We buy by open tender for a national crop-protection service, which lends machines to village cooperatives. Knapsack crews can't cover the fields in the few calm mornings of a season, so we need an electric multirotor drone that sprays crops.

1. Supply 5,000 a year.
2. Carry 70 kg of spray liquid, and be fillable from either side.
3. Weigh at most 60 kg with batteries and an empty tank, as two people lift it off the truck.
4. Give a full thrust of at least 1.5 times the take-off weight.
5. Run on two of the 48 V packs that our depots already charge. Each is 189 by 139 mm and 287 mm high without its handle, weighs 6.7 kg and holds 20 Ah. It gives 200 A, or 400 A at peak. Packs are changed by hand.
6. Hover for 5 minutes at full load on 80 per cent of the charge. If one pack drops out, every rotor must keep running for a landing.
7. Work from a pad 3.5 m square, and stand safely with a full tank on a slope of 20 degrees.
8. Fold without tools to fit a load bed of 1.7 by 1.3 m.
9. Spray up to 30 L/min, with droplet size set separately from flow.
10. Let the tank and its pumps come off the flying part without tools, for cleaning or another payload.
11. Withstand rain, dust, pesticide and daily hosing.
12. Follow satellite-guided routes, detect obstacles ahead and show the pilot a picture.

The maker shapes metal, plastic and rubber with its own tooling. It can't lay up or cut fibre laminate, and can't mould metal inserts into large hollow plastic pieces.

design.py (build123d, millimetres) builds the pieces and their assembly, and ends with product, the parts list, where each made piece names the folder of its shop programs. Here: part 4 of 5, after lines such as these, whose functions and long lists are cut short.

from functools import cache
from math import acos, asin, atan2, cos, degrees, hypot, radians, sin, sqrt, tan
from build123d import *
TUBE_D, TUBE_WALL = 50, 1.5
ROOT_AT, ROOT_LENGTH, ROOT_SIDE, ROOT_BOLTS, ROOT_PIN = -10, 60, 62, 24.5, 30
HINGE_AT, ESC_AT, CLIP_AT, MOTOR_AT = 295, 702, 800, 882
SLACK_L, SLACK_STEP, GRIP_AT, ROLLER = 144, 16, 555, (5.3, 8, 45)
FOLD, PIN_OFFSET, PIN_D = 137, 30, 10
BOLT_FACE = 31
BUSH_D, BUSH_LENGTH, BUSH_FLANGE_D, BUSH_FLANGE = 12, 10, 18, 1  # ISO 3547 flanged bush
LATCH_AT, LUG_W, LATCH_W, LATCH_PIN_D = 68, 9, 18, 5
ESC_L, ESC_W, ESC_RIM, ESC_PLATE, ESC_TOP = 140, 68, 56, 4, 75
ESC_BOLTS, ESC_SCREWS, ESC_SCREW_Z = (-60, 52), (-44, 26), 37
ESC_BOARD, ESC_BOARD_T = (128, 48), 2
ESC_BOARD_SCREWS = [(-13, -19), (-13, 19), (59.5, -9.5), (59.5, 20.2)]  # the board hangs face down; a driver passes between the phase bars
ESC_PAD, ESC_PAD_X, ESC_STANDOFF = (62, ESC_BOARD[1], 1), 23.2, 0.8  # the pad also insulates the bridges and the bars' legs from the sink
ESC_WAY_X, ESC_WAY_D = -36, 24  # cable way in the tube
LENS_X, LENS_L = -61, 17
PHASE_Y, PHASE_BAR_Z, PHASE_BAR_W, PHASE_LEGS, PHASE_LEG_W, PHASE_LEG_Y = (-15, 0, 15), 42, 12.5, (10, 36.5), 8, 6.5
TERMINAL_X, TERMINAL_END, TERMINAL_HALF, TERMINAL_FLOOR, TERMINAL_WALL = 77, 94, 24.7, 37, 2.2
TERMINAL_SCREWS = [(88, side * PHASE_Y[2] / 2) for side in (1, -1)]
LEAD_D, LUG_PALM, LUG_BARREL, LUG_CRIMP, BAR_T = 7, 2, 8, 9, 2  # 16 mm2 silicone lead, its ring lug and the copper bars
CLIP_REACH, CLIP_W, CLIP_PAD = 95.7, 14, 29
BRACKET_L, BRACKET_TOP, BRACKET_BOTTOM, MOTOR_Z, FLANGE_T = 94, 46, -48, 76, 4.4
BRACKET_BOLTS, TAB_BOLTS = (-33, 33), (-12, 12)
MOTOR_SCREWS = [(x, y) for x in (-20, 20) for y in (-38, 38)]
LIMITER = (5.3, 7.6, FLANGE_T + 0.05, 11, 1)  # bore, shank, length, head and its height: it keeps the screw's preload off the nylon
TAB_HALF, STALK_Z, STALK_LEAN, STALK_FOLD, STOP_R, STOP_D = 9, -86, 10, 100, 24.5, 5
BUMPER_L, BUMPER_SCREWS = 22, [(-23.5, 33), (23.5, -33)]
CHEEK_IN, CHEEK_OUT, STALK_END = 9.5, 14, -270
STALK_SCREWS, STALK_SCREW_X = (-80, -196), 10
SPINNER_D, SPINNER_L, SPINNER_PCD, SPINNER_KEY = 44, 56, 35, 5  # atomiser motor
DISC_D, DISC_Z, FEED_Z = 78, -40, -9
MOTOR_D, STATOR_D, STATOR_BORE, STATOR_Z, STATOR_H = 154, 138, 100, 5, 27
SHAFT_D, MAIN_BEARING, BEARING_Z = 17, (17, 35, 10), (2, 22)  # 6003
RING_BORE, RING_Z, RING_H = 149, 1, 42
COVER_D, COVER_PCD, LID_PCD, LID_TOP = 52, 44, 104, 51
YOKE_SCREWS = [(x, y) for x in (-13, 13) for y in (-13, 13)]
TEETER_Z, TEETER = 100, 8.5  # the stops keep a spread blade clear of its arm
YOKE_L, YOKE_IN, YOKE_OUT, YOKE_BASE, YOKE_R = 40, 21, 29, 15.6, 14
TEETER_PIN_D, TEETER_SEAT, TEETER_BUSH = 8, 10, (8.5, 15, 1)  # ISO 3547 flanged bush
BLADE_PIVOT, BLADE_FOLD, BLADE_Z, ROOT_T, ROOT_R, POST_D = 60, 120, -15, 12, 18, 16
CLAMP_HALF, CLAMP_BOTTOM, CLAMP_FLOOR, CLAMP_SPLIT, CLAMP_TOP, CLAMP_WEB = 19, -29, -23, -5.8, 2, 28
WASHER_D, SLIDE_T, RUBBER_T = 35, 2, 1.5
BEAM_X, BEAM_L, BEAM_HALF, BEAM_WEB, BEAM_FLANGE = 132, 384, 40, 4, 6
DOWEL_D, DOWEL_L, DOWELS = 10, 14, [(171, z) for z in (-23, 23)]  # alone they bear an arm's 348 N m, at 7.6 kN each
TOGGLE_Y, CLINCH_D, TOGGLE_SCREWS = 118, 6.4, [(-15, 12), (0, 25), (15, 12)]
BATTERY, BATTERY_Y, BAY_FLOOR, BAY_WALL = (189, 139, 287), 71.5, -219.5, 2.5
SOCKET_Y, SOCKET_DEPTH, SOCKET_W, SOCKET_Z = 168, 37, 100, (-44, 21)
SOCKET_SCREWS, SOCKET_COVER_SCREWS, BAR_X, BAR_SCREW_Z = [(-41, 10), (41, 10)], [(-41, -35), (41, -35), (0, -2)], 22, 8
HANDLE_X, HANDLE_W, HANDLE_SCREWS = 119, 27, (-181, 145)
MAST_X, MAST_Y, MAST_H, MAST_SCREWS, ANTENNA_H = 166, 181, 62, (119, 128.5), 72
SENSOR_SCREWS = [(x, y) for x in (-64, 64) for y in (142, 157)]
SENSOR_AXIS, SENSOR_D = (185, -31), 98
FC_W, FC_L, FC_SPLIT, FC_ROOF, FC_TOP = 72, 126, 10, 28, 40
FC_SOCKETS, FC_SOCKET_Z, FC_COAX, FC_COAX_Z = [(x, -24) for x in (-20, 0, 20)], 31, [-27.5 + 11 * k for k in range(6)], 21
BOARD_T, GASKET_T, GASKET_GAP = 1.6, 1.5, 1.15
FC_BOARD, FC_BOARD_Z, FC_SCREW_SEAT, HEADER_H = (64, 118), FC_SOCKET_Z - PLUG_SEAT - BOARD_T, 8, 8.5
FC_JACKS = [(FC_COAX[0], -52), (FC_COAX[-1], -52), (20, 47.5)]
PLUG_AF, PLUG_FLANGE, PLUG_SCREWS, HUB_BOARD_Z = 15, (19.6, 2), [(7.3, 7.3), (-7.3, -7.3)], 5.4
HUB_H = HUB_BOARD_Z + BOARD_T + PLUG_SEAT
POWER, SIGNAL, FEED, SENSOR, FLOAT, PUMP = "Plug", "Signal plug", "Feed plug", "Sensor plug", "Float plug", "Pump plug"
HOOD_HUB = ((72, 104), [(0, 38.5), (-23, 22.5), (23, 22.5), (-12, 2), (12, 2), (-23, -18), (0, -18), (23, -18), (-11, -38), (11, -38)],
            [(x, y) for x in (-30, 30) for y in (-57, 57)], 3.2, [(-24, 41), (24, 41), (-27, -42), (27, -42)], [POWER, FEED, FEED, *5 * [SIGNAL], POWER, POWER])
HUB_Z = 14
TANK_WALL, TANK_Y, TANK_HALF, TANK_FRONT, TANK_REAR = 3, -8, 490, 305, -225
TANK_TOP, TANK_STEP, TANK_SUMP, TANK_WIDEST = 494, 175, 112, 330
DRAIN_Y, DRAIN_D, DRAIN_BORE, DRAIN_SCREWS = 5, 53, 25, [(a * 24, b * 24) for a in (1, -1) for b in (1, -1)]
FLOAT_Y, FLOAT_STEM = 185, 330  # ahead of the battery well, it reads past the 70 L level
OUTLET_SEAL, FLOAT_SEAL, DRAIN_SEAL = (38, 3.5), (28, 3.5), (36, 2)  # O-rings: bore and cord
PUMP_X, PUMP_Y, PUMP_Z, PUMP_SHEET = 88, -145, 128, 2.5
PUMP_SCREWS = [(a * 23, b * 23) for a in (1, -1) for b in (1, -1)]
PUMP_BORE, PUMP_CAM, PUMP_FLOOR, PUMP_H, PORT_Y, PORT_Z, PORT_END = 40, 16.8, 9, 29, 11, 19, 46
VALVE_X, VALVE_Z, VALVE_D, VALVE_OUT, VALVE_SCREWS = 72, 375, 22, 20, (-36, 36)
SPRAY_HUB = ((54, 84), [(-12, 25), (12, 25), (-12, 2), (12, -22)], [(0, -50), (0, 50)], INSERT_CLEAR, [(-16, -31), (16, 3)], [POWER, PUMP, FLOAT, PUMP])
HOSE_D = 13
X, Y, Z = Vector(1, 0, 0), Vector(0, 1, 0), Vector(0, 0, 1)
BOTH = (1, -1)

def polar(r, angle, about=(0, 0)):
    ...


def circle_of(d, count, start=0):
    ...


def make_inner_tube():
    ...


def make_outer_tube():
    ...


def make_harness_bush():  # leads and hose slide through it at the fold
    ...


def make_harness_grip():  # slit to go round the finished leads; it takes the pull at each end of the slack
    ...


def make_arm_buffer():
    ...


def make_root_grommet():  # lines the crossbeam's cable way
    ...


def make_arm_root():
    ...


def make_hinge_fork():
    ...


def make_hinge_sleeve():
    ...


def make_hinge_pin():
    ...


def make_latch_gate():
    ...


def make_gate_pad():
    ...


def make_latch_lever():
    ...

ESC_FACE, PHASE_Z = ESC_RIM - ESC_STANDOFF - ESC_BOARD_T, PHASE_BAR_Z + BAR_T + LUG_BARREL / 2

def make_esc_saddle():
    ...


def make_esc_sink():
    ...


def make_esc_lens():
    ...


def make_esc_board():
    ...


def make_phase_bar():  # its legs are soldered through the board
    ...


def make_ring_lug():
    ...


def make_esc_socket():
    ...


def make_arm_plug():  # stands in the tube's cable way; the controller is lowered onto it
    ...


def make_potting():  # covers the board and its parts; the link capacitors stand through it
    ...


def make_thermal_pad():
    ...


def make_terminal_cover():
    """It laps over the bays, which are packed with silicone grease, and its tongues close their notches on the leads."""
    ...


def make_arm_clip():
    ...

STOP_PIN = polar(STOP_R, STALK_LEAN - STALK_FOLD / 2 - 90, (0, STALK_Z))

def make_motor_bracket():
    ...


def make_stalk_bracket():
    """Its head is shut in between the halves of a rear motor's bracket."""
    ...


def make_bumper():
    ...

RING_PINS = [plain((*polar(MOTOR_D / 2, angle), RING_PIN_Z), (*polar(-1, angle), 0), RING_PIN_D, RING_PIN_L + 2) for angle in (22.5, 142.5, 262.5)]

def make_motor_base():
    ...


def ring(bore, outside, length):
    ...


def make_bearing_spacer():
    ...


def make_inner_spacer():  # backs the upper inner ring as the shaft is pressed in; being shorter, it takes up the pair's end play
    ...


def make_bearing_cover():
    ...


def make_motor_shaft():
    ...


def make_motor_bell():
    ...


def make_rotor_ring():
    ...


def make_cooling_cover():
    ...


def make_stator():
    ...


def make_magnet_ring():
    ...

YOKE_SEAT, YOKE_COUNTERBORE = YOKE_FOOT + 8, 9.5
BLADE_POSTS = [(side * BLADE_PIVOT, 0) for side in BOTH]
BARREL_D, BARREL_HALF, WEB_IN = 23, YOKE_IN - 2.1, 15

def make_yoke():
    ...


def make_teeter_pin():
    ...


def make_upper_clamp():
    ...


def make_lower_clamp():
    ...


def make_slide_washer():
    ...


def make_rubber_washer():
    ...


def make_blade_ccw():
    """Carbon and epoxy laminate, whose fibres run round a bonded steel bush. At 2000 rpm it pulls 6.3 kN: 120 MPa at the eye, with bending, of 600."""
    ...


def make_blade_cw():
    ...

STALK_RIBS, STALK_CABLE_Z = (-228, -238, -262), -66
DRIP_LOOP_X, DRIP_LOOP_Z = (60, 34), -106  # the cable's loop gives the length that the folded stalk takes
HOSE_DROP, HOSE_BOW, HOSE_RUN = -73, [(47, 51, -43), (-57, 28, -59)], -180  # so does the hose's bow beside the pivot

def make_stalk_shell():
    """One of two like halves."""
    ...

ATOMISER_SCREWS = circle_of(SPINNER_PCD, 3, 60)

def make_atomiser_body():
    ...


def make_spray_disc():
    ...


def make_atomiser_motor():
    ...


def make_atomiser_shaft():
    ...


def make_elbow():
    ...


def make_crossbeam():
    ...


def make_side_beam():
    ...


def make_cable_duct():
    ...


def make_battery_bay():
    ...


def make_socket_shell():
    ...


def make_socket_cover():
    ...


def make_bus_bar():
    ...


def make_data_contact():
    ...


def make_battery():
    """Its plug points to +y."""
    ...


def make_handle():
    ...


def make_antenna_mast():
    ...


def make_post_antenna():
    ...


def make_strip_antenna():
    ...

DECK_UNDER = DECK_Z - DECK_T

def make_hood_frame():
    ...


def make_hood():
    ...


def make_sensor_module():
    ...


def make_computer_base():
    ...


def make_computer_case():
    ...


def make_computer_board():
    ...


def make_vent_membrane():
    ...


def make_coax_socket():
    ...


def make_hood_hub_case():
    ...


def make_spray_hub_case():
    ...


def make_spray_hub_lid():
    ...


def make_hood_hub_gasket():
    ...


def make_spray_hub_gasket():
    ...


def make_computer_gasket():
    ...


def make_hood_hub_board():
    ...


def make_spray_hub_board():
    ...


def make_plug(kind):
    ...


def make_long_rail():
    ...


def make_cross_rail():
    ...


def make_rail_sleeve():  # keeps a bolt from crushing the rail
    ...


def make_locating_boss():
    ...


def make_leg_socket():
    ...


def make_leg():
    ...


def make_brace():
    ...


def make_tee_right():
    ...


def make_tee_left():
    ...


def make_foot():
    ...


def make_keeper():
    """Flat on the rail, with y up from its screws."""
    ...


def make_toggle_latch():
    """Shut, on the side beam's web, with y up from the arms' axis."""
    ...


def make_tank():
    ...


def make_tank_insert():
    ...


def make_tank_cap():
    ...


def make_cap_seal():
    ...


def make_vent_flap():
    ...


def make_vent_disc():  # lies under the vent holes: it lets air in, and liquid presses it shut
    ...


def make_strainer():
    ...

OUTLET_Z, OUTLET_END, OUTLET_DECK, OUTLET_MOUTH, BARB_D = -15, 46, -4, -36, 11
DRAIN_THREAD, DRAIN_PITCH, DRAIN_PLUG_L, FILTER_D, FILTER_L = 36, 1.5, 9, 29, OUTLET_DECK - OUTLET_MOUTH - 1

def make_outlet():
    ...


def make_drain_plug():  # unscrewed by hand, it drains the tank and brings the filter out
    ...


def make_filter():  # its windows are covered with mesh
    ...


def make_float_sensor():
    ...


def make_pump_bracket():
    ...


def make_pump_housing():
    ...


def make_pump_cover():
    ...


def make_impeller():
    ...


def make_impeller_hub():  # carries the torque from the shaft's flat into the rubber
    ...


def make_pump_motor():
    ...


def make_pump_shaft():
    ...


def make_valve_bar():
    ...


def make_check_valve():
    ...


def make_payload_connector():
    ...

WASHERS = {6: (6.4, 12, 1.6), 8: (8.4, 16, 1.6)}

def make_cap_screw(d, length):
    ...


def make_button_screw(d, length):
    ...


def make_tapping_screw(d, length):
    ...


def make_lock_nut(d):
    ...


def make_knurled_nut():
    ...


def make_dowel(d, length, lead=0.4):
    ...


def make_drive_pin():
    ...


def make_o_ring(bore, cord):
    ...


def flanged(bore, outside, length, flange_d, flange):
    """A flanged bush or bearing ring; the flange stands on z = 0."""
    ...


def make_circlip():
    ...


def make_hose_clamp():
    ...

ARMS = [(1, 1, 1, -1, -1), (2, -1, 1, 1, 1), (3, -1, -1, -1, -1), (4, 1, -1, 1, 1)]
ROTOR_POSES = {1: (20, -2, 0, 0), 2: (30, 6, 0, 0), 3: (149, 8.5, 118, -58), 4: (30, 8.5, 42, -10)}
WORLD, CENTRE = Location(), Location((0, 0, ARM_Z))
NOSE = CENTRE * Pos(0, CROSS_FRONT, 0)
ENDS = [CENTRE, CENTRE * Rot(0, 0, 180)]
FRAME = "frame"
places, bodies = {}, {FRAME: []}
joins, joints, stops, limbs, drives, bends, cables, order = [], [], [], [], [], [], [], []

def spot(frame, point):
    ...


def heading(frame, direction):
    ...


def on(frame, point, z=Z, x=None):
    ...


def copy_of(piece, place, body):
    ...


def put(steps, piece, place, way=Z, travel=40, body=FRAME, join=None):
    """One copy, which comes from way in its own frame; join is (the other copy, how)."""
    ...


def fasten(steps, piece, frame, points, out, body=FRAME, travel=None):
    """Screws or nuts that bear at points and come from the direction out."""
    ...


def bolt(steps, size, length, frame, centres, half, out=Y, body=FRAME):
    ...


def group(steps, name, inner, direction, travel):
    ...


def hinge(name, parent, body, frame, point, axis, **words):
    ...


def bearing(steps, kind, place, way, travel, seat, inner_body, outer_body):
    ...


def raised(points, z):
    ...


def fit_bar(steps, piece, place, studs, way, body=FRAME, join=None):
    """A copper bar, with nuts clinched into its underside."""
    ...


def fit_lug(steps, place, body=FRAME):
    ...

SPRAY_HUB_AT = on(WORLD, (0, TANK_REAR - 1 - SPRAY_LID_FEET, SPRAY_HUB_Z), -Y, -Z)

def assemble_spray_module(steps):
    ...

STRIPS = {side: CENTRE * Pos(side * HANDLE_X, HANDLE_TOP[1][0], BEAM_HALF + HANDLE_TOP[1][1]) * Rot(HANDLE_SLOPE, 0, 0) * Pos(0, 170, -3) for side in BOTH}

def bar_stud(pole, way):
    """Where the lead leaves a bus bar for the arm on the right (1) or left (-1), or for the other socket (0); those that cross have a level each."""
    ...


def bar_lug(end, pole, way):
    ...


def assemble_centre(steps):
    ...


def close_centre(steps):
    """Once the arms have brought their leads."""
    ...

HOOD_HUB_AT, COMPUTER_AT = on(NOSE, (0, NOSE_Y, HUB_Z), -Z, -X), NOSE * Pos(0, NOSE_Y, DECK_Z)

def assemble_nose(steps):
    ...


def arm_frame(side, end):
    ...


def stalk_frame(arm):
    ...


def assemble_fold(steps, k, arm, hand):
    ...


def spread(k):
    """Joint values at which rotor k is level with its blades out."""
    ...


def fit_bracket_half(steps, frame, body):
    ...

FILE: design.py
def assemble_arm_end(steps, k, arm, clip_side, sprays):
    body, esc, bracket = f"arm {k}", arm * Pos(ESC_AT, 0, 0), arm * Pos(MOTOR_AT, 0, 0)
    if sprays:
        put(steps, "Atomiser fuse", esc * Pos(ESC_WAY_X + 42, 0, 14) * Rot(0, 90, 0), Z, 250, body)
    put(steps, "Arm plug", esc * Pos(ESC_WAY_X, 0, 0), Z, 30, body, (f"Outer tube-{k}", "press"))
    put(steps, "Controller saddle", esc, Z, 50, body)
    bolt(steps, 5, 70, esc, [(x, 0, 0) for x in ESC_BOLTS], BOLT_FACE, clip_side * Y, body)
    inner, board = [], on(esc, (0, 0, ESC_RIM - ESC_STANDOFF), -Z, X)
    sink = put(inner, "Controller sink", esc, body=body)
    put(inner, "Controller lens", esc * Pos(LENS_X, 0, ESC_RIM + ESC_PLATE), Z, 20, body, (sink, "glue"))
    put(inner, "Thermal pad", esc * Pos(ESC_PAD_X, 0, ESC_RIM - ESC_STANDOFF), -Z, 30, body, (sink, "glue"))
    soldered = []
    pcb = put(soldered, "Controller board", board, body=body)
    put(soldered, "Controller socket", esc * Pos(ESC_WAY_X, 0, 0), -Z, 10, body, (pcb, "solder"))
    for y in PHASE_Y:
        fit_bar(soldered, "Phase bar", esc * Pos(0, y, PHASE_BAR_Z), [(TERMINAL_X, 0)], -Z, body, (pcb, "solder"))
    group(inner, pcb.lower(), soldered, -Z, 30)
    fasten(inner, "Screw M3x8", board, raised(ESC_BOARD_SCREWS, ESC_BOARD_T), Z, body)
    joins.append([copy_of("Potting", esc, body), sink, "glue"])
    inner.append({"put": joins[-1][:1], "in_place": "poured"})
    group(steps, f"controller {k}", inner, Z, 40)
    for side in BOTH:
        fasten(steps, "Screw M4x8", esc, [(x, side * 33.2, ESC_SCREW_Z) for x in ESC_SCREWS], side * Y, body)
    clip = arm * Pos(CLIP_AT, 0, 0) * Rot(0, 0, 90 - 90 * clip_side)
    put(steps, "Arm clip", clip, clip_side * X, 140, body)
    fasten(steps, "Tapping screw 4.2x9.5", clip, [(0, 0, CLIP_PAD)], Z, body)
    fit_bracket_half(steps, bracket, body)
    hanger = put(steps, "Stalk bracket", bracket, -Y, 40, body) if sprays else None
    fit_bracket_half(steps, bracket * Rot(0, 0, 180), body)
    bolt(steps, 5, 70, bracket, [(x, 0, 0) for x in BRACKET_BOLTS], BOLT_FACE, clip_side * Y, body)
    bolt(steps, 4, 70, bracket, [(x, 0, 0) for x in TAB_BOLTS], BOLT_FACE, clip_side * Y, body)
    put(steps, "Bumper", bracket * Pos(BRACKET_L / 2, 0, 0), X, 20, body)
    fasten(steps, "Tapping screw 2.9x13", bracket, [(BRACKET_L / 2 + 3, *screw) for screw in BUMPER_SCREWS], X, body)
    return hanger


def assemble_rotor(steps, k, arm, spin):
    body, rotor, head = f"arm {k}", f"rotor {k}", f"head {k}"
    start, tilt, *folds = ROTOR_POSES[k]
    motor = arm * Pos(MOTOR_AT, 0, MOTOR_Z)
    turning = Pos(motor.position) * Rot(0, 0, start)
    inner, core = [], []
    base = put(inner, "Motor base", motor, body=body)
    upper = bearing(inner, "Motor bearing", motor * Pos(0, 0, BEARING_Z[1]), -Z, 40, base, rotor, body)
    put(inner, "Bearing spacer", motor * Pos(0, 0, BEARING_Z[0] + MAIN_BEARING[2]), -Z, 30, body)
    put(inner, "Inner spacer", motor * Pos(0, 0, BEARING_Z[0] + MAIN_BEARING[2]), -Z, 30, rotor)
    lower = bearing(inner, "Motor bearing", motor * Pos(0, 0, BEARING_Z[0]), -Z, 20, base, rotor, body)
    stator = put(inner, "Stator", motor * Pos(0, 0, STATOR_Z), Z, 40, body, (base, "glue"))
    bell = put(core, "Motor bell", turning, body=rotor)
    shaft = put(core, "Motor shaft", turning, Z, 60, rotor, (bell, "press"))
    can = put(core, "Rotor ring", turning * Pos(0, 0, RING_Z), -Z, 50, rotor, (bell, "glue"))
    magnets = put(core, "Magnet ring", turning * Pos(0, 0, STATOR_Z), -Z, 40, rotor, (can, "glue"))
    for hole in RING_PINS:
        put(core, "Ring pin", on(turning, hole["at"], -Vector(hole["along"])), Z, 10, rotor, (bell, "press"))
    group(inner, rotor, core, Z, 45)
    joins.extend([race, shaft, "press"] for race in (upper, lower))
    put(inner, "Circlip", turning * Pos(0, 0, BEARING_Z[0] - 1), -Z, 10, rotor, (shaft, "snap"))
    put(inner, "Bearing cover", motor, -Z, 10, body)
    fasten(inner, "Screw M3x8", motor, raised(circle_of(COVER_PCD, 4), -2.2), -Z, body)
    put(inner, "Cooling cover", turning, Z, 15, rotor)
    fasten(inner, "Screw M3x10", turning, raised(circle_of(LID_PCD, 4, 45), LID_TOP), Z, rotor)
    group(steps, f"motor {k}", inner, Z, 20)
    fasten(steps, "Screw M5x16", motor, raised(MOTOR_SCREWS, -LIMITER[2] - LIMITER[4]), -Z, body)
    connect_motor(steps, k, arm)
    hinge(rotor, body, rotor, motor, (0, 0, STATOR_H / 2), Z)
    drives.append({"joint": rotor, "by": [stator, magnets], "rated": 26, "peak": 40, "speed": 12000})

    level = turning * Pos(0, 0, TEETER_Z)
    rocking = level * Rot(0, -tilt, 0)
    yoke = put(steps, "Yoke", level, Z, 10, rotor)
    fasten(steps, "Screw M5x20", level, raised(YOKE_SCREWS, YOKE_SEAT), Z, rotor, 30)
    inner = []
    clamp = put(inner, "Lower clamp", rocking, body=head)
    for letter, angle, fold in zip("ab", (0, 180), folds):
        post, name = rocking * Rot(0, 0, angle) * Pos(BLADE_PIVOT, 0, BLADE_Z), f"blade {k}{letter}"
        put(inner, "Slide washer", post * Pos(0, 0, -ROOT_T / 2 - SLIDE_T), Z, 20, head)
        blade = put(inner, "Blade ccw" if spin > 0 else "Blade cw", post * Rot(0, 0, fold), Z, 30, name)
        washer = put(inner, "Slide washer", post * Pos(0, 0, ROOT_T / 2), Z, 20, head)
        put(inner, "Rubber washer", post * Pos(0, 0, ROOT_T / 2 + SLIDE_T - 0.1), Z, 20, head)
        hinge(name, head, name, post, (0, 0, 0), Z, range=[-BLADE_FOLD - fold, BLADE_FOLD - fold], holds_by=[washer, blade],
              after={joint: value for joint, value in spread(k).items() if joint != name and value})
        stops.extend({"joint": name, "at": side * BLADE_FOLD - fold, "between": [blade, clamp]} for side in BOTH)
    top = put(inner, "Upper clamp", rocking, Z, 20, head)
    fasten(inner, "Screw M8x25", rocking, raised(BLADE_POSTS, CLAMP_TOP), Z, head)
    for side in BOTH:
        put(inner, "Teeter bush", on(level, (0, side * BARREL_HALF, 0), side * Y), Z, 12, head, (top, "press"))
    group(steps, head, inner, Z, 60)
    for side in BOTH:
        put(steps, "Shim", on(level, (0, side * (YOKE_IN - 1), 0), side * Y, Z), X, 25, rotor)
    put(steps, "Teeter pin", on(level, (0, YOKE_OUT, 0), Y), Z, 75, rotor)
    fasten(steps, "Washer M6", level, [(0, -YOKE_OUT, 0)], -Y, rotor)
    fasten(steps, "Lock nut M6", level, [(0, -YOKE_OUT - WASHERS[6][2], 0)], -Y, rotor)
    hinge(f"teeter {k}", rotor, head, level, (0, 0, 0), -Y, range=[-TEETER - tilt, TEETER - tilt], holds_by="load",
          after={joint: value for joint, value in spread(k).items() if "blade" in joint and value})
    stops.extend({"joint": f"teeter {k}", "at": side * TEETER - tilt, "between": [clamp, yoke]} for side in BOTH)


def phase_lugs(arm):
    return [arm * Pos(ESC_AT + TERMINAL_X, y, PHASE_BAR_Z + BAR_T) for y in PHASE_Y]


def connect_motor(steps, k, arm):
    body, cover = f"arm {k}", arm * Pos(ESC_AT, 0, ESC_RIM)
    for lug in phase_lugs(arm):
        fit_lug(steps, lug, body)
    put(steps, "Terminal cover", cover, Z, 20, body)
    fasten(steps, "Tapping screw 2.9x9.5", cover, raised(TERMINAL_SCREWS, 2), Z, body, 90)

def assemble_stalk(steps, k, arm, hand, bracket):
    body, name, spinner, stalk = f"arm {k}", f"stalk {k}", f"disc {k}", stalk_frame(arm)
    pin = put(steps, "Stop pin", on(arm, (MOTOR_AT + STOP_PIN[0], -12, STOP_PIN[1]), Y), Z, 25, body, (bracket, "press"))
    washers = [put(steps, "Rubber washer", on(stalk, (0, side * (TAB_HALF - 0.9), 0), side * Y), Z, 10, body) for side in BOTH]
    shell = put(steps, "Stalk shell", stalk, Y, 30, name)
    nozzle = stalk * Pos(0, 0, STALK_END) * Rot(0, 0, -90 * hand)
    motor = [copy_of("Atomiser motor", nozzle, name), copy_of("Atomiser shaft", nozzle, spinner)]
    steps.append({"put": motor, "from": heading(stalk, -Y), "travel": 40})
    put(steps, "Stalk shell", stalk * Rot(0, 0, 180), Y, 30, name)
    for side in BOTH:
        fasten(steps, "Tapping screw 2.9x9.5", stalk, [(side * STALK_SCREW_X, side * 3, z) for z in STALK_SCREWS], side * Y, name, 35)
    fasten(steps, "Screw M6x40", stalk, [(0, -hand * CHEEK_OUT, 0)], -hand * Y, name)
    put(steps, "Stalk knob", on(stalk, (0, hand * CHEEK_OUT, 0), hand * Y), Z, 20, name)
    put(steps, "Atomiser body", nozzle, -Z, 45, name)
    fasten(steps, "Screw M3x10", nozzle, raised(ATOMISER_SCREWS, -3), -Z, name, 40)
    put(steps, "Elbow", nozzle * Pos(27.1, 0, FEED_Z), X, 12, name)
    fasten(steps, "Hose clamp", nozzle, [(36.1, 0, FEED_Z + 10.6)], Z, name)
    put(steps, "Spray disc", nozzle * Pos(0, 0, DISC_Z), -Z, 20, spinner)
    fasten(steps, "Screw M3x8", nozzle, [(0, 0, DISC_Z)], -Z, spinner)
    hinge(name, body, name, stalk, (0, 0, 0), Y, range=[0, STALK_FOLD], holds_by=[washers[0], shell])
    stops.extend({"joint": name, "at": angle, "between": [shell, pin]} for angle in (0, STALK_FOLD))
    hinge(spinner, name, spinner, nozzle, (0, 0, 0), -Z)
    # Flow and speed trade, as on any disc atomiser: 0.2 N m throws 5 L/min at 16000 rpm and 15 L/min at 5300.
    drives.append({"joint": spinner, "by": motor, "rated": 0.2, "peak": 0.4, "speed": 96000})


def assemble():
    assemble_spray_module(order)
    platform = []
    assemble_centre(platform)
    for k, side, end, hand, spin in ARMS:
        arm = arm_frame(side, end)
        assemble_fold(platform, k, arm, hand)
        bracket = assemble_arm_end(platform, k, arm, -end * hand, end < 0)
        assemble_rotor(platform, k, arm, spin)
        if end < 0:
            assemble_stalk(platform, k, arm, hand, bracket)
    close_centre(platform)
    assemble_nose(platform)
    group(order, "platform", platform, Z, 200)
    for k, (side, end) in enumerate(((a, b) for a in BOTH for b in BOTH), 1):
        latch = on(CENTRE, (side * (BEAM_X + BEAM_WEB), end * TOGGLE_Y, 0), side * X, side * Y)
        joins.append([copy_of("Toggle latch", latch, FRAME), f"Keeper-{k}", "clamp"])
        order.append({"put": joins[-1][:1], "path": [[0, 0, -2], [side * 40, 0, 0]]})
        fasten(order, "Screw M5x14", latch, raised(TOGGLE_SCREWS, 3), Z)
    for end in ENDS:
        put(order, "Battery", end * Pos(0, BATTERY_Y, BAY_FLOOR), Z, 380, join=("Battery bay-1", "snap"))


# Harness and hoses

def via(frame, *points, body=FRAME):
    return [(body, spot(frame, point)) for point in points]


def lay(d, finish, *legs):
    """A cable or hose along straight runs, with bends of a little over three diameters' radius."""
    way = [corner for leg in legs for corner in leg]
    runs = [(b[1] - a[1]).normalized() for a, b in zip(way, way[1:])]
    through = [[*way[0], runs[0]]]
    for (body, corner), before, after in zip(way[1:], runs, runs[1:]):
        reach = 3.15 * d * tan(radians(before.get_angle(after)) / 2)
        through += [[body, corner - before * reach, before], [body, corner + after * reach, after]] if reach > 1 else [[body, corner, (before + after).normalized()]]
    cables.append({"d": d, "finish": finish, "through": [*through, [*way[-1], runs[-1]]]})


def wire():
    black, red, hose = "black rubber", "red rubber", "black rubber"
    plug, duct = HUB_BOARD_Z + BOARD_T + HEADER_H, -BEAM_HALF
    way_in, way_out = (ESC_AT + ESC_WAY_X + side * ESC_WAY_D / 2 for side in (-1, 1))
    crimp, lead_y = (LUG_CRIMP, 0, LUG_BARREL / 2), SOCKET_Y - LUG_BARREL / 2

    def from_hub(socket, z):
        x, y = HOOD_HUB[1][socket]
        return via(HOOD_HUB_AT, (x, y, plug), (x, y, HUB_Z - z))

    def from_spray_hub(socket, out=20):
        return via(SPRAY_HUB_AT, (*SPRAY_HUB[1][socket], plug), (*SPRAY_HUB[1][socket], HUB_H + 8 + out))

    for k, side, end, hand, _ in ARMS:
        arm, body, half = arm_frame(side, end), f"arm {k}", ENDS[end < 0]

        def along_arm(d, v, z, *beyond):
            """One loose turn in each tube gives the length that the fold takes."""
            def loop(start):
                turns = [(start + SLACK_L / 2 + SLACK_STEP * (n - 4), *polar((TUBE_D - d) / 2 - TUBE_WALL - 0.2, degrees(atan2(z, v)) + 45 * n)) for n in range(1, 8)]
                return (start, v, z), *turns, (start + SLACK_L, v, z)

            return (via(arm, *loop(ROOT_AT + ROOT_PIN + 20), (HINGE_AT - 50, v, z))
                    + via(arm, (HINGE_AT + 50, v, z), *loop(GRIP_AT - SLACK_L - 12), *beyond, body=body))

        for pole, finish in zip(BOTH, (red, black)):
            v, way = 5 * pole, side * end
            lay(LEAD_D, finish, via(bar_lug(half, pole, way), crimp), via(half, (way * 64, lead_y, bar_stud(pole, way)[1])), via(arm, (-38, v, 9)), along_arm(LEAD_D, v, 9, (way_in + 0.8, v, 9)))
        start = from_hub({1: 3, 2: 4, 3: 7, 4: 5}[k], duct - 6)
        if end > 0:
            start += via(CENTRE, (side * 78, 188, duct - 6)) + via(arm, (-55, 0, 14))
        else:
            start += via(CENTRE, (side * 85, 185, duct - 6), (side * 114, 140, duct - 6), (side * 114, -155, duct - 6), (side * 80, -186, duct - 6)) + via(arm, (-55, 0, 14))
        lay(4, black, start, along_arm(4, 0, 16, (way_in, 0, 16)))
        for y, lug in zip(PHASE_Y, phase_lugs(arm)):
            lay(LEAD_D, black, via(lug, crimp, body=body), via(arm, (MOTOR_AT - 60, y, PHASE_Z), (MOTOR_AT - 60, y, MOTOR_Z + 1.5), body=body))
        if end < 0:
            stalk, lower = stalk_frame(arm), f"stalk {k}"
            lay(4, black, via(arm, (way_out, 0, 14), (way_out + 37, 0, 14), body=body))
            lay(4, black, via(arm, (way_out + 39, 0, 14), (way_out + 68, 0, 14), (MOTOR_AT + 59, 0, 11), (MOTOR_AT + 59, 0, -75), body=body),
                via(stalk, *((x, 0, DRIP_LOOP_Z) for x in DRIP_LOOP_X), (DRIP_LOOP_X[1], 0, STALK_CABLE_Z), (0, 0, STALK_CABLE_Z), (0, 0, STALK_END + SPINNER_L - 6), body=lower))
            x, y = side * VALVE_X, TANK_REAR - 1 - VALVE_OUT
            lay(HOSE_D, hose, via(WORLD, (x, y, VALVE_Z + 25), (x, y, 466), (side * 62, -174, 486)), via(arm, (-76, 0, -10.5)),
                along_arm(HOSE_D, 0, -10.5, (MOTOR_AT + 36.8, 0, -10.5), (MOTOR_AT + 36.8, 0, HOSE_DROP)),
                via(stalk, *((u, -v * hand, w) for u, v, w in HOSE_BOW), (0, -36.1 * hand, HOSE_RUN), (0, -36.1 * hand, STALK_END + FEED_Z + 7.1), body=lower))
            x, z = side * (PUMP_X + PORT_Z), PUMP_Z + PORT_Y
            lay(HOSE_D, hose, via(WORLD, (side * (OUTLET_END - 13), DRAIN_Y, TANK_SUMP + OUTLET_Z), (side * 118, DRAIN_Y, TANK_SUMP + OUTLET_Z), (x + side * 4, -62, z), (x, PUMP_Y + PORT_END - 13, z)))
            lay(HOSE_D, hose, via(WORLD, (x, PUMP_Y - PORT_END + 13, z), (x, -238, z), (side * 138, y, 215), (side * VALVE_X, y, 318), (side * VALVE_X, y, VALVE_Z - 25)))
            lay(4, black, from_spray_hub(1 if side > 0 else 3), via(WORLD, (side * 45, -262, PUMP_Z), (side * 45, PUMP_Y - 27, PUMP_Z)))

    for pole, finish in zip(BOTH, (red, black)):  # the ties between the sockets lie in the right-hand duct
        front, rear = (via(bar_lug(half, pole, 0), crimp) + via(half, (pole * BAR_X, lead_y, 4 * way * pole - 70), (way * 64, lead_y, 4 * way * pole - 70), (way * (118 - 4 * pole), 138, duct - 14))
                       for half, way in zip(ENDS, BOTH))
        lay(LEAD_D, finish, front, rear[::-1])
    lay(4, black, from_spray_hub(2, 32), via(WORLD, (0, -275, 160), (0, -85, 160), (34, -42, 82), (34, 90, 82), (0, FLOAT_Y - 45, 102), (0, FLOAT_Y - 18, 102)))
    y = TANK_REAR - 1 - VALVE_OUT
    lay(5, black, from_spray_hub(0, 24), via(WORLD, (14, -272, 305), (0, y, 318), (0, y, VALVE_Z - 36)))
    lay(5, black, from_hub(0, duct - 14), via(CENTRE, (-85, 180, duct - 14), (-121, 135, duct - 6), (-121, -156, duct - 6), (-25, -165, duct - 12)),
        via(WORLD, (-20, -170, 480), (0, y, 476), (0, y, VALVE_Z + 36)))
    for pole, finish in zip(BOTH, (red, black)):
        into, tail = [(pole * 4, 176, duct - 12)], [(pole * 4, 176, -27), (pole * 16, 171.3, -19)]
        if pole > 0:  # by way of the fuse
            into.append((4, 176, -39))
            for end in ENDS:
                lay(2.5, finish, via(end, (4, 176, -37), *tail))
        else:
            into += tail
        lay(2.5, finish, from_hub(9, duct - 12), via(ENDS[0], *into))
        lay(2.5, finish, from_hub(8, duct - 12), via(CENTRE, (88, 180, duct - 12), (121 + 1.5 * pole, 135, duct - 6), (121 + 1.5 * pole, -154, duct - 6)), via(ENDS[1], *into))
    into = [(0, 188, duct - 8), (0, 188, -22), (8, 188, -8), (5, 188, 13), (0, SOCKET_Y + 6, 13)]
    lay(2.5, black, from_hub(6, duct - 8), via(ENDS[0], *into))
    lay(2.5, black, from_hub(6, duct - 16), via(CENTRE, (90, 176, duct - 16), (118, 135, duct - 2.5), (118, -153, duct - 2.5)), via(ENDS[1], *into))

    top, board_top = FC_SOCKET_Z + 8, FC_BOARD_Z + BOARD_T
    for side in BOTH:
        x, y = FC_SOCKETS[1 + side]
        lay(3, black, via(COMPUTER_AT, (x, y, board_top + HEADER_H), (x, y, top + 10), (side * 59, y + 8, top + 6), (side * 59, y + 38, -62)), from_hub(1 if side > 0 else 2, -38)[::-1])
        for n, x in enumerate(FC_COAX[3:]):
            start = via(COMPUTER_AT, (side * x, -FC_L / 2 - 10.8, FC_COAX_Z), (side * x, -108 + 4 * n, FC_COAX_Z))
            if n == 2:
                lay(2.5, black, start, via(CENTRE, (side * 140, 204, 37), (side * 155, 190, 24), (side * MAST_X, MAST_Y, 24), (side * MAST_X, MAST_Y, BEAM_HALF + MAST_H - 10)))
            else:
                lay(2.5, black, start, via(CENTRE, (side * (98 + 3 * n), 190, 47), (side * (98 + 3 * n), 105, 50), (side * HANDLE_X, 90 - 3 * n, 72), (side * HANDLE_X, 80 - 3 * n, 110), (side * HANDLE_X, 46, 136)),
                    via(STRIPS[side], (3 * n - 1.5, 52, -3)))
    for x, *way in ((FC_COAX[0], FC_JACKS[0]), (FC_COAX[5], FC_JACKS[1]), (FC_COAX[3], (10, -36), (10, 30), FC_JACKS[2]), (FC_COAX[2], (-10, -36), (-10, -18), (-14, -15), (-13, 19))):
        lay(1.1, black, via(COMPUTER_AT, *raised([(x, 4.2 - FC_L / 2), *way], FC_COAX_Z + 1), (*way[-1], board_top + 1.3)))
    x, y = FC_SOCKETS[1]
    lay(3, black, via(COMPUTER_AT, (x, y, board_top + HEADER_H), (x, y, top + 14), (30, y + 16, top + 12), (66, y + 24, top + 2)), via(NOSE, (105, 100, SENSOR_AXIS[1] + 15), (105, SENSOR_AXIS[0] - 50, SENSOR_AXIS[1] + 15)))


def thread(male, d, pitch, start, end):
    return {"male": male, "d": d, "pitch": pitch, "from": start, "to": end}


def copies(piece, shape):
    return [place * shape for place in places[piece]]


if __name__ == "__main__":
    assemble()
    assembly = Compound(children=[
        *copies("Inner tube", make_inner_tube()),  # Inner tube
        *copies("Outer tube", make_outer_tube()),  # Outer tube
        *copies("Harness bush", make_harness_bush()),  # Harness bush
        *copies("Harness grip", make_harness_grip()),  # Harness grip
        *copies("Root grommet", make_root_grommet()),  # Root grommet
        *copies("Arm root", make_arm_root()),  # Arm root
        *copies("Hinge fork", make_hinge_fork()),  # Hinge fork
        *copies("Hinge sleeve", make_hinge_sleeve()),  # Hinge sleeve
        *copies("Hinge pin", make_hinge_pin()),  # Hinge pin
        *copies("Latch gate", make_latch_gate()),  # Latch gate
        *copies("Gate pad", make_gate_pad()),  # Gate pad
        *copies("Latch lever", make_latch_lever()),  # Latch lever
        *copies("Controller saddle", make_esc_saddle()),  # Controller saddle
        *copies("Controller sink", make_esc_sink()),  # Controller sink
        *copies("Controller lens", make_esc_lens()),  # Controller lens
        *copies("Controller board", make_esc_board()),  # Controller board
        *copies("Thermal pad", make_thermal_pad()),  # Thermal pad
        *copies("Terminal cover", make_terminal_cover()),  # Terminal cover
        *copies("Phase bar", make_phase_bar()),  # Phase bar
        *copies("Arm clip", make_arm_clip()),  # Arm clip
        *copies("Motor bracket", make_motor_bracket()),  # Motor bracket
        *copies("Stalk bracket", make_stalk_bracket()),  # Stalk bracket
        *copies("Bumper", make_bumper()),  # Bumper
        *copies("Motor base", make_motor_base()),  # Motor base
        *copies("Bearing spacer", make_bearing_spacer()),  # Bearing spacer
        *copies("Inner spacer", make_inner_spacer()),  # Inner spacer
        *copies("Bearing cover", make_bearing_cover()),  # Bearing cover
        *copies("Motor shaft", make_motor_shaft()),  # Motor shaft
        *copies("Motor bell", make_motor_bell()),  # Motor bell
        *copies("Rotor ring", make_rotor_ring()),  # Rotor ring
        *copies("Cooling cover", make_cooling_cover()),  # Cooling cover
        *copies("Yoke", make_yoke()),  # Yoke
        *copies("Teeter pin", make_teeter_pin()),  # Teeter pin
        *copies("Upper clamp", make_upper_clamp()),  # Upper clamp
        *copies("Lower clamp", make_lower_clamp()),  # Lower clamp
        *copies("Blade ccw", make_blade_ccw()),  # Blade ccw
        *copies("Blade cw", make_blade_cw()),  # Blade cw
        *copies("Slide washer", make_slide_washer()),  # Slide washer
        *copies("Rubber washer", make_rubber_washer()),  # Rubber washer
        *copies("Stalk shell", make_stalk_shell()),  # Stalk shell
        *copies("Atomiser body", make_atomiser_body()),  # Atomiser body
        *copies("Spray disc", make_spray_disc()),  # Spray disc
        *copies("Crossbeam", make_crossbeam()),  # Crossbeam
        *copies("Side beam", make_side_beam()),  # Side beam
        *copies("Cable duct", make_cable_duct()),  # Cable duct
        *copies("Battery bay", make_battery_bay()),  # Battery bay
        *copies("Socket shell", make_socket_shell()),  # Socket shell
        *copies("Socket cover", make_socket_cover()),  # Socket cover
        *copies("Bus bar", make_bus_bar()),  # Bus bar
        *copies("Handle", make_handle()),  # Handle
        *copies("Antenna mast", make_antenna_mast()),  # Antenna mast
        *copies("Hood frame", make_hood_frame()),  # Hood frame
        *copies("Hood", make_hood()),  # Hood
        *copies("Computer base", make_computer_base()),  # Computer base
        *copies("Computer case", make_computer_case()),  # Computer case
        *copies("Computer gasket", make_computer_gasket()),  # Computer gasket
        *copies("Computer board", make_computer_board()),  # Computer board
        *copies("Hood hub case", make_hood_hub_case()),  # Hood hub case
        *copies("Hood hub gasket", make_hood_hub_gasket()),  # Hood hub gasket
        *copies("Hood hub board", make_hood_hub_board()),  # Hood hub board
        *copies("Spray hub case", make_spray_hub_case()),  # Spray hub case
        *copies("Spray hub lid", make_spray_hub_lid()),  # Spray hub lid
        *copies("Spray hub gasket", make_spray_hub_gasket()),  # Spray hub gasket
        *copies("Spray hub board", make_spray_hub_board()),  # Spray hub board
        *copies("Long rail", make_long_rail()),  # Long rail
        *copies("Cross rail", make_cross_rail()),  # Cross rail
        *copies("Rail sleeve", make_rail_sleeve()),  # Rail sleeve
        *copies("Locating boss", make_locating_boss()),  # Locating boss
        *copies("Keeper", make_keeper()),  # Keeper
        *copies("Leg socket", make_leg_socket()),  # Leg socket
        *copies("Leg", make_leg()),  # Leg
        *copies("Brace", make_brace()),  # Brace
        *copies("Tee right", make_tee_right()),  # Tee right
        *copies("Tee left", make_tee_left()),  # Tee left
        *copies("Foot", make_foot()),  # Foot
        *copies("Tank", make_tank()),  # Tank
        *copies("Tank cap", make_tank_cap()),  # Tank cap
        *copies("Cap seal", make_cap_seal()),  # Cap seal
        *copies("Vent flap", make_vent_flap()),  # Vent flap
        *copies("Vent disc", make_vent_disc()),  # Vent disc
        *copies("Strainer", make_strainer()),  # Strainer
        *copies("Outlet", make_outlet()),  # Outlet
        *copies("Pump bracket", make_pump_bracket()),  # Pump bracket
        *copies("Pump housing", make_pump_housing()),  # Pump housing
        *copies("Pump cover", make_pump_cover()),  # Pump cover
        *copies("Impeller hub", make_impeller_hub()),  # Impeller hub
        *copies("Impeller", make_impeller()),  # Impeller
        *copies("Valve bar", make_valve_bar()),  # Valve bar
        *copies("Battery", make_battery()),  # Battery
        *copies("Sensor module", make_sensor_module()),  # Sensor module
        *copies("Post antenna", make_post_antenna()),  # Post antenna
        *copies("Strip antenna", make_strip_antenna()),  # Strip antenna
        *copies("Antenna socket", make_coax_socket()),  # Antenna socket
        *copies("Vent membrane", make_vent_membrane()),  # Vent membrane
        *copies("Plug", make_plug(POWER)),  # Plug
        *copies("Signal plug", make_plug(SIGNAL)),  # Signal plug
        *copies("Feed plug", make_plug(FEED)),  # Feed plug
        *copies("Sensor plug", make_plug(SENSOR)),  # Sensor plug
        *copies("Float plug", make_plug(FLOAT)),  # Float plug
        *copies("Pump plug", make_plug(PUMP)),  # Pump plug
        *copies("Data contact", make_data_contact()),  # Data contact
        *copies("Controller socket", make_esc_socket()),  # Controller socket
        *copies("Arm plug", make_arm_plug()),  # Arm plug
        *copies("Potting", make_potting()),  # Potting
        *copies("Ring lug", make_ring_lug()),  # Ring lug
        *copies("Stator", make_stator()),  # Stator
        *copies("Magnet ring", make_magnet_ring()),  # Magnet ring
        *copies("Motor bearing inner ring", ring(MAIN_BEARING[0], 22.8, MAIN_BEARING[2])),  # Motor bearing inner ring
        *copies("Motor bearing outer ring", ring(23, *MAIN_BEARING[1:])),  # Motor bearing outer ring
        *copies("Teeter bush", flanged(TEETER_PIN_D + 0.03, TEETER_SEAT + 0.04, *TEETER_BUSH)),  # Teeter bush
        *copies("Shim", ring(8.1, 14, 1)),  # Shim
        *copies("Compression limiter", flanged(*LIMITER)),  # Compression limiter
        *copies("Bolt sleeve", ring(*ROLLER)),  # Bolt sleeve
        *copies("Arm buffer", make_arm_buffer()),  # Arm buffer
        *copies("Circlip", make_circlip()),  # Circlip
        *copies("Hinge bush", flanged(PIN_D + 0.03, BUSH_D + 0.04, BUSH_LENGTH, BUSH_FLANGE_D, BUSH_FLANGE)),  # Hinge bush
        *copies("Latch pin", make_dowel(LATCH_PIN_D, LATCH_W)),  # Latch pin
        *copies("Beam dowel", make_dowel(DOWEL_D, DOWEL_L, 1)),  # Beam dowel
        *copies("Stop pin", make_dowel(STOP_D, 24)),  # Stop pin
        *copies("Ring pin", make_drive_pin()),  # Ring pin
        *copies("Stalk knob", make_knurled_nut()),  # Stalk knob
        *copies("Atomiser motor", make_atomiser_motor()),  # Atomiser motor
        *copies("Atomiser shaft", make_atomiser_shaft()),  # Atomiser shaft
        *copies("Elbow", make_elbow()),  # Elbow
        *copies("Pump motor", make_pump_motor()),  # Pump motor
        *copies("Pump shaft", make_pump_shaft()),  # Pump shaft
        *copies("Lip seal", ring(7.9, 16.1, 5)),  # Lip seal
        *copies("Pump seal", make_o_ring(42, 1.5)),  # Pump seal
        *copies("Outlet seal", make_o_ring(*OUTLET_SEAL)),  # Outlet seal
        *copies("Float seal", make_o_ring(*FLOAT_SEAL)),  # Float seal
        *copies("Drain seal", make_o_ring(*DRAIN_SEAL)),  # Drain seal
        *copies("Drain plug", make_drain_plug()),  # Drain plug
        *copies("Filter", make_filter()),  # Filter
        *copies("Float sensor", make_float_sensor()),  # Float sensor
        *copies("Check valve", make_check_valve()),  # Check valve
        *copies("Payload connector", make_payload_connector()),  # Payload connector
        *copies("Hose clamp", make_hose_clamp()),  # Hose clamp
        *copies("Hub fuse", ring(2.5, 6, 12)),  # Hub fuse
        *copies("Atomiser fuse", ring(4, 8, 16)),  # Atomiser fuse
        *copies("Tank insert", make_tank_insert()),  # Tank insert
        *copies("Clinch nut", flanged(5, CLINCH_D + 0.04, 2.2, 8.7, 3)),  # Clinch nut
        *copies("Terminal nut", flanged(5, CLINCH_D, 0.9, 8.7, 2)),  # Terminal nut
        *copies("Toggle latch", make_toggle_latch()),  # Toggle latch
        *copies("Screw M3x8", make_button_screw(3, 8)),  # Screw M3x8
        *copies("Screw M3x10", make_button_screw(3, 10)),  # Screw M3x10
        *copies("Screw M3x16", make_button_screw(3, 16)),  # Screw M3x16
        *copies("Screw M4x8", make_button_screw(4, 8)),  # Screw M4x8
        *copies("Screw M4x10", make_button_screw(4, 10)),  # Screw M4x10
        *copies("Screw M4x14", make_button_screw(4, 14)),  # Screw M4x14
        *copies("Screw M5x8", make_button_screw(5, 8)),  # Screw M5x8
        *copies("Screw M5x14", make_button_screw(5, 14)),  # Screw M5x14
        *copies("Screw M5x16", make_button_screw(5, 16)),  # Screw M5x16
        *copies("Screw M8x25", make_button_screw(8, 25)),  # Screw M8x25
        *copies("Screw M2x6", make_cap_screw(2, 6)),  # Screw M2x6
        *copies("Screw M4x45", make_cap_screw(4, 45)),  # Screw M4x45
        *copies("Screw M4x70", make_cap_screw(4, 70)),  # Screw M4x70
        *copies("Screw M5x20", make_cap_screw(5, 20)),  # Screw M5x20
        *copies("Screw M5x40", make_cap_screw(5, 40)),  # Screw M5x40
        *copies("Screw M5x45", make_cap_screw(5, 45)),  # Screw M5x45
        *copies("Screw M5x70", make_cap_screw(5, 70)),  # Screw M5x70
        *copies("Screw M6x40", make_cap_screw(6, 40)),  # Screw M6x40
        *copies("Screw M6x45", make_cap_screw(6, 45)),  # Screw M6x45
        *copies("Screw M6x70", make_cap_screw(6, 70)),  # Screw M6x70
        *copies("Tapping screw 2.2x6.5", make_tapping_screw(2.2, 6.5)),  # Tapping screw 2.2x6.5
        *copies("Tapping screw 2.9x9.5", make_tapping_screw(2.9, 9.5)),  # Tapping screw 2.9x9.5
        *copies("Tapping screw 2.9x13", make_tapping_screw(2.9, 13)),  # Tapping screw 2.9x13
        *copies("Tapping screw 4.2x9.5", make_tapping_screw(4.2, 9.5)),  # Tapping screw 4.2x9.5
        *copies("Tapping screw 4.2x13", make_tapping_screw(4.2, 13)),  # Tapping screw 4.2x13
        *copies("Beam screw M5x14", make_button_screw(5, 14)),  # Beam screw M5x14
        *copies("Hanger screw M5x40", make_button_screw(5, 40)),  # Hanger screw M5x40
        *copies("Washer M6", ring(*WASHERS[6])),  # Washer M6
        *copies("Washer M8", ring(*WASHERS[8])),  # Washer M8
        *copies("Lock nut M4", make_lock_nut(4)),  # Lock nut M4
        *copies("Lock nut M5", make_lock_nut(5)),  # Lock nut M5
        *copies("Lock nut M6", make_lock_nut(6)),  # Lock nut M6
        *copies("Lock nut M8", make_lock_nut(8)),  # Lock nut M8
    ])

    BLACK_PLASTIC, BLACK_METAL, ANODISED, CARBON, RED = "#232426 plastic", "#1c1d1f paint", "black anodised", "#4a4c4f plastic", "#d8201e plastic"
    MOTOR = "frameless outrunner motor 138x27, 36 slots, 42 poles, 62 rpm/V, 48 V 4700 W, 260 A for 10 s"
    PROPELLER = "folding propeller blade 60 inch, carbon fibre and epoxy laminate with a bonded steel root bush, 2200 rpm, from a balanced pair"
    SPINNER = "sealed brushless motor with driver, 48 V 350 W, 16000 rpm"
    PLUG = "sealed cable plug with a two-screw flange, overmoulded, 60 V 10 A"
    NANO_PLUG = "sealed cable plug with a two-screw flange, overmoulded, Nano-Fit, 60 V 6.5 A"
    PUMP_MOTOR = "sealed brushless motor with driver, 48 V 160 W, 4200 rpm"
    pieces = {
        "Inner tube": {"folder": "inner_tube", "material": "aluminium 7075-T6", "finish": ANODISED},
        "Outer tube": {"folder": "outer_tube", "material": "aluminium 7075-T6", "finish": ANODISED},
        "Harness bush": {"folder": "harness_bush", "material": "rubber EPDM", "finish": "black rubber"},
        "Harness grip": {"folder": "harness_grip", "material": "rubber EPDM", "finish": "black rubber"},
        "Root grommet": {"folder": "root_grommet", "material": "rubber EPDM", "finish": "black rubber"},
        "Arm root": {"folder": "arm_root", "material": "aluminium 6061-T6", "finish": ANODISED},
        "Hinge fork": {"folder": "hinge_fork", "material": "aluminium A380", "finish": BLACK_METAL},
        "Hinge sleeve": {"folder": "hinge_sleeve", "material": "aluminium A380", "finish": BLACK_METAL},
        "Hinge pin": {"folder": "hinge_pin", "material": "stainless steel 420", "finish": "stainless steel"},
        "Latch gate": {"folder": "latch_gate", "material": "aluminium A380", "finish": BLACK_METAL},
        "Gate pad": {"folder": "gate_pad", "material": "rubber EPDM", "finish": "black rubber"},
        "Latch lever": {"folder": "latch_lever", "material": "PA6-GF30", "finish": RED},
        "Controller saddle": {"folder": "esc_saddle", "material": "PA6-GF30", "finish": BLACK_PLASTIC},
        "Controller sink": {"folder": "esc_sink", "material": "aluminium A380", "finish": BLACK_METAL},
        "Controller lens": {"folder": "esc_lens", "material": "PC", "finish": "white plastic"},
        "Controller board": {"folder": "esc_board", "material": "FR4", "finish": "green plastic"},
        "Thermal pad": {"folder": "thermal_pad", "material": "silicone", "finish": "grey rubber"},
        "Terminal cover": {"folder": "terminal_cover", "material": "PA6-GF30 V0", "finish": BLACK_PLASTIC},
        "Phase bar": {"folder": "phase_bar", "material": "copper", "finish": "tin"},
        "Arm clip": {"folder": "arm_clip", "material": "PA6", "finish": BLACK_PLASTIC},
        "Motor bracket": {"folder": "motor_bracket", "material": "PA6-GF30", "finish": BLACK_PLASTIC},
        "Stalk bracket": {"folder": "stalk_bracket", "material": "PA6-GF30", "finish": BLACK_PLASTIC},
        "Bumper": {"folder": "bumper", "material": "TPU", "finish": RED},
        "Motor base": {"folder": "motor_base", "material": "aluminium A380", "finish": BLACK_METAL},
        "Bearing spacer": {"folder": "bearing_spacer", "material": "aluminium 6061-T6", "finish": "aluminium"},
        "Inner spacer": {"folder": "inner_spacer", "material": "stainless steel 303", "finish": "stainless steel"},
        "Bearing cover": {"folder": "bearing_cover", "material": "PA6-GF30", "finish": BLACK_PLASTIC},
        "Motor shaft": {"folder": "motor_shaft", "material": "stainless steel 420", "finish": "stainless steel"},
        "Motor bell": {"folder": "motor_bell", "material": "aluminium A380", "finish": BLACK_METAL},
        "Rotor ring": {"folder": "rotor_ring", "material": "mild steel S235", "finish": BLACK_METAL},
        "Cooling cover": {"folder": "cooling_cover", "material": "PA6-GF30", "finish": BLACK_PLASTIC},
        "Yoke": {"folder": "yoke", "material": "aluminium 6061-T6", "finish": ANODISED},
        "Teeter pin": {"folder": "teeter_pin", "material": "stainless steel 420", "finish": "stainless steel"},
        "Upper clamp": {"folder": "upper_clamp", "material": "aluminium 6061-T6", "finish": ANODISED},
        "Lower clamp": {"folder": "lower_clamp", "material": "aluminium 6061-T6", "finish": ANODISED},
        "Blade ccw": {"bought": f"anticlockwise {PROPELLER}", "finish": CARBON, "grams": 420},
        "Blade cw": {"bought": f"clockwise {PROPELLER}", "finish": CARBON, "grams": 420},

        "Slide washer": {"folder": "slide_washer", "material": "acetal (POM)", "finish": BLACK_PLASTIC},
        "Rubber washer": {"folder": "rubber_washer", "material": "rubber EPDM", "finish": "black rubber"},
        "Stalk shell": {"folder": "stalk_shell", "material": "PA6-GF30", "finish": BLACK_PLASTIC},
        "Atomiser body": {"folder": "atomiser_body", "material": "PP-GF30", "finish": BLACK_PLASTIC},
        "Spray disc": {"folder": "spray_disc", "material": "acetal (POM)", "finish": BLACK_PLASTIC},
        "Crossbeam": {"folder": "crossbeam", "material": "aluminium A380", "finish": BLACK_METAL},
        "Side beam": {"folder": "side_beam", "material": "aluminium 6061-T6", "finish": ANODISED},
        "Cable duct": {"folder": "cable_duct", "material": "PA6", "finish": BLACK_PLASTIC},
        "Battery bay": {"folder": "battery_bay", "material": "PA6-GF30", "finish": BLACK_PLASTIC},
        "Socket shell": {"folder": "socket_shell", "material": "PA6-GF30 V0", "finish": BLACK_PLASTIC},
        "Socket cover": {"folder": "socket_cover", "material": "PA6-GF30 V0", "finish": BLACK_PLASTIC},
        "Bus bar": {"folder": "bus_bar", "material": "copper", "finish": "gold"},
        "Handle": {"folder": "handle", "material": "PA6-GF30", "finish": BLACK_PLASTIC},
        "Antenna mast": {"folder": "antenna_mast", "material": "PA6-GF30", "finish": BLACK_PLASTIC},
        "Hood frame": {"folder": "hood_frame", "material": "PA6-GF30", "finish": BLACK_PLASTIC},
        "Hood": {"folder": "hood", "material": "PC-ABS", "finish": "#d8201e paint"},
        "Computer base": {"folder": "computer_base", "material": "aluminium A380", "finish": "grey paint"},
        "Computer case": {"folder": "computer_case", "material": "aluminium A380", "finish": "grey paint"},
        "Computer gasket": {"folder": "computer_gasket", "material": "silicone", "finish": "black rubber"},
        "Computer board": {"folder": "computer_board", "material": "FR4", "finish": "green plastic"},
        "Hood hub case": {"folder": "hood_hub_case", "material": "PA6-GF30", "finish": BLACK_PLASTIC},
        "Hood hub gasket": {"folder": "hood_hub_gasket", "material": "silicone", "finish": "black rubber"},
        "Hood hub board": {"folder": "hood_hub_board", "material": "FR4", "finish": "green plastic"},
        "Spray hub case": {"folder": "spray_hub_case", "material": "PA6-GF30", "finish": BLACK_PLASTIC},
        "Spray hub lid": {"folder": "spray_hub_lid", "material": "PA6-GF30", "finish": BLACK_PLASTIC},
        "Spray hub gasket": {"folder": "spray_hub_gasket", "material": "silicone", "finish": "black rubber"},
        "Spray hub board": {"folder": "spray_hub_board", "material": "FR4", "finish": "green plastic"},
        "Long rail": {"folder": "long_rail", "material": "aluminium 6061-T6", "finish": BLACK_METAL},
        "Cross rail": {"folder": "cross_rail", "material": "aluminium 6061-T6", "finish": BLACK_METAL},
        "Rail sleeve": {"folder": "rail_sleeve", "material": "aluminium 6061-T6", "finish": BLACK_METAL},
        "Locating boss": {"folder": "locating_boss", "material": "aluminium 6061-T6", "finish": ANODISED},
        "Keeper": {"folder": "keeper", "material": "stainless steel 304", "finish": "stainless steel"},
        "Leg socket": {"folder": "leg_socket", "material": "aluminium A380", "finish": BLACK_METAL},
        "Leg": {"folder": "leg", "material": "aluminium 6061-T6", "finish": ANODISED},
        "Brace": {"folder": "brace", "material": "aluminium 6061-T6", "finish": ANODISED},
        "Tee right": {"folder": "tee_right", "material": "PA6-GF30", "finish": BLACK_PLASTIC},
        "Tee left": {"folder": "tee_left", "material": "PA6-GF30", "finish": BLACK_PLASTIC},
        "Foot": {"folder": "foot", "material": "rubber EPDM", "finish": "black rubber"},
        "Tank": {"folder": "tank", "material": "HDPE", "finish": "#e6e6e2 plastic"},
        "Tank cap": {"folder": "tank_cap", "material": "PP", "finish": BLACK_PLASTIC},
        "Cap seal": {"folder": "cap_seal", "material": "foam", "finish": "black rubber"},
        "Vent flap": {"folder": "vent_flap", "material": "TPU", "finish": RED},
        "Vent disc": {"folder": "vent_disc", "material": "rubber FKM", "finish": "black rubber"},
        "Strainer": {"folder": "strainer", "material": "PP", "finish": BLACK_PLASTIC},
        "Outlet": {"folder": "outlet", "material": "PP-GF30", "finish": BLACK_PLASTIC, "threads": [thread(False, DRAIN_THREAD, DRAIN_PITCH, (0, 0, OUTLET_MOUTH), (0, 0, OUTLET_MOUTH + DRAIN_PLUG_L + 2.5))]},
        "Pump bracket": {"folder": "pump_bracket", "material": "aluminium 5052-H32", "finish": ANODISED},
        "Pump housing": {"folder": "pump_housing", "material": "PP-GF30", "finish": BLACK_PLASTIC},
        "Pump cover": {"folder": "pump_cover", "material": "PP-GF30", "finish": BLACK_PLASTIC},
        "Impeller hub": {"folder": "impeller_hub", "material": "PP-GF30", "finish": BLACK_PLASTIC},
        "Impeller": {"folder": "impeller", "material": "rubber FKM", "finish": "black rubber"},
        "Valve bar": {"folder": "valve_bar", "material": "PA6", "finish": BLACK_PLASTIC},
        "Battery": {"bought": "hard-cased lithium battery pack 13S 48.1 V 20 Ah, 200 A, 400 A peak, with protection board, thermistor, fuse, power switch, floating sprung contacts and sprung catches", "finish": "#45474a plastic", "grams": 6700},
        "Sensor module": {"bought": "obstacle radar with USB pilot camera and lamp 48 V 15 W", "finish": BLACK_PLASTIC, "grams": 780,
                          "threads": [thread(False, 4, 0.7, (*at, DECK_UNDER), (*at, DECK_UNDER - 14)) for at in SENSOR_SCREWS]},
        "Post antenna": {"bought": "helical RTK antenna, M10x1 stud", "finish": BLACK_PLASTIC, "grams": 30, "threads": [thread(True, 10, 1, (0, 0, 0), (0, 0, -10))]},
        "Strip antenna": {"bought": "adhesive 4G and Wi-Fi antenna", "finish": BLACK_PLASTIC, "grams": 4},
        "Antenna socket": {"bought": "coaxial bulkhead socket M6x0.5", "finish": "nickel", "material": "brass", "grams": 4, "threads": [thread(True, 6, 0.5, (0, 0, 0), (0, 0, -4))]},
        "Vent membrane": {"bought": "self-adhesive ePTFE pressure vent, 7.6 across, IP67", "finish": "white plastic", "grams": 0.03},
        "Plug": {"bought": f"{PLUG}, key A", "finish": "black rubber", "material": "rubber EPDM", "grams": 4},
        "Signal plug": {"bought": f"{PLUG}, key B", "finish": "black rubber", "material": "rubber EPDM", "grams": 4},
        "Feed plug": {"bought": f"{PLUG}, key C", "finish": "black rubber", "material": "rubber EPDM", "grams": 4},
        "Sensor plug": {"bought": "sealed cable plug with a two-screw flange, overmoulded, DF11, 60 V 2 A, six-way, key D", "finish": "black rubber", "material": "rubber EPDM", "grams": 4},
        "Float plug": {"bought": f"{NANO_PLUG}, three-way, key B", "finish": "black rubber", "material": "rubber EPDM", "grams": 4},
        "Pump plug": {"bought": f"{NANO_PLUG}, four-way, key C", "finish": "black rubber", "material": "rubber EPDM", "grams": 4},
        "Data contact": {"bought": "battery data connector, 4 pins", "finish": BLACK_PLASTIC, "grams": 3},
        "Controller socket": {"bought": "sealed board connector, two 6 mm contacts 60 V 120 A, 250 A peak, and three signal pins", "finish": BLACK_PLASTIC, "grams": 16},
        "Arm plug": {"bought": "sealed right-angle cable plug, two 6 mm contacts 60 V 120 A, 250 A peak, and three signal pins", "finish": "black rubber", "material": "rubber EPDM", "grams": 20},
        "Potting": {"bought": "clear two-part silicone potting compound", "finish": "grey rubber", "material": "silicone", "grams": 45},
        "Ring lug": {"bought": "tinned copper crimp lug 16 mm2 M5, narrow palm, with heat-shrink sleeve", "finish": "tin", "material": "copper", "grams": 4},
        "Stator": {"bought": MOTOR, "finish": "copper", "grams": 1000},
        "Magnet ring": {"bought": MOTOR, "finish": "nickel", "grams": 330},
        "Motor bearing inner ring": {"bought": "BEARING 6003"},
        "Motor bearing outer ring": {"bought": "BEARING 6003"},
        "Teeter bush": {"bought": "flanged PTFE-lined bronze bush ISO 3547 8x10x9.5", "finish": "bronze", "material": "phosphor bronze", "grams": 3},
        "Shim": {"bought": "stainless shim washer DIN 988 8x14x1", "finish": "stainless steel", "grams": 0.8},
        "Compression limiter": {"bought": "headed knurled compression limiter M5", "finish": "stainless steel", "material": "stainless steel 303", "grams": 1.4},
        "Bolt sleeve": {"bought": "nylon spacer sleeve 5.3x8x45", "finish": "white plastic", "material": "PA6", "grams": 1.5},
        "Arm buffer": {"bought": "push-in rubber buffer 12x8 for a 5 mm hole", "finish": "black rubber", "material": "rubber EPDM", "grams": 1},
        "Circlip": {"bought": "circlip DIN 471 17x1", "finish": "blackened steel", "material": "spring steel", "grams": 1, "flexible": True},
        "Hinge bush": {"bought": "flanged PTFE-lined bronze bush ISO 3547 10x12x11", "finish": "bronze", "material": "phosphor bronze", "grams": 5},
        "Latch pin": {"bought": "ISO2338 5x18", "finish": "stainless steel"},
        "Beam dowel": {"bought": "ISO2338 10x14", "finish": "stainless steel"},
        "Stop pin": {"bought": "grooved pin ISO 8740 5x24", "finish": "stainless steel", "material": "stainless steel 303", "grams": 4},
        "Ring pin": {"bought": "grooved pin with round head ISO 8746 2.5x6", "finish": "stainless steel", "material": "stainless steel 303", "grams": 0.3},
        "Stalk knob": {"bought": "DIN466 M6", "finish": BLACK_METAL},
        "Atomiser motor": {"bought": SPINNER, "finish": BLACK_METAL, "grams": 195,
                           "threads": [thread(False, 3, 0.5, (*at, 0), (*at, 9)) for at in ATOMISER_SCREWS]},
        "Atomiser shaft": {"bought": SPINNER, "finish": "stainless steel", "grams": 14, "threads": [thread(False, 3, 0.5, (0, 0, DISC_Z + 3), (0, 0, DISC_Z + 11))]},
        "Elbow": {"bought": "swivel hose elbow, M10x1 taper with sealant, to 10 mm barb", "finish": BLACK_PLASTIC, "material": "PP", "grams": 5, "threads": [thread(True, 10, 1, (0, 0, 0), (-7, 0, 0))]},
        "Pump motor": {"bought": PUMP_MOTOR, "finish": BLACK_METAL, "grams": 298, "threads": [thread(False, 4, 0.7, (*at, 0), (*at, -9)) for at in PUMP_SCREWS]},
        "Pump shaft": {"bought": PUMP_MOTOR, "finish": "stainless steel", "grams": 22},
        "Lip seal": {"bought": "shaft lip seal 8x16x5 FKM", "finish": "black rubber", "material": "rubber FKM", "grams": 1},
        "Pump seal": {"bought": "ORING 42x1.5", "material": "rubber FKM"},
        "Outlet seal": {"bought": "O-ring 38x3.5, FKM 60 Shore A", "finish": "black rubber", "material": "rubber FKM", "grams": 2.3},
        "Float seal": {"bought": "O-ring 28x3.5, FKM 60 Shore A", "finish": "black rubber", "material": "rubber FKM", "grams": 1.8},
        "Drain seal": {"bought": "ORING 36x2", "material": "rubber FKM"},
        "Drain plug": {"bought": "winged drain plug M36x1.5", "finish": BLACK_PLASTIC, "material": "PP", "grams": 11, "threads": [thread(True, DRAIN_THREAD, DRAIN_PITCH, (0, 0, 0), (0, 0, DRAIN_PLUG_L))]},
        "Filter": {"bought": "stainless strainer element 29x31, 50 mesh", "finish": "stainless steel", "material": "stainless steel 316", "grams": 8},
        "Float sensor": {"bought": "float level sensor with reed chain 5 V", "finish": BLACK_PLASTIC, "material": "PP", "grams": 55},
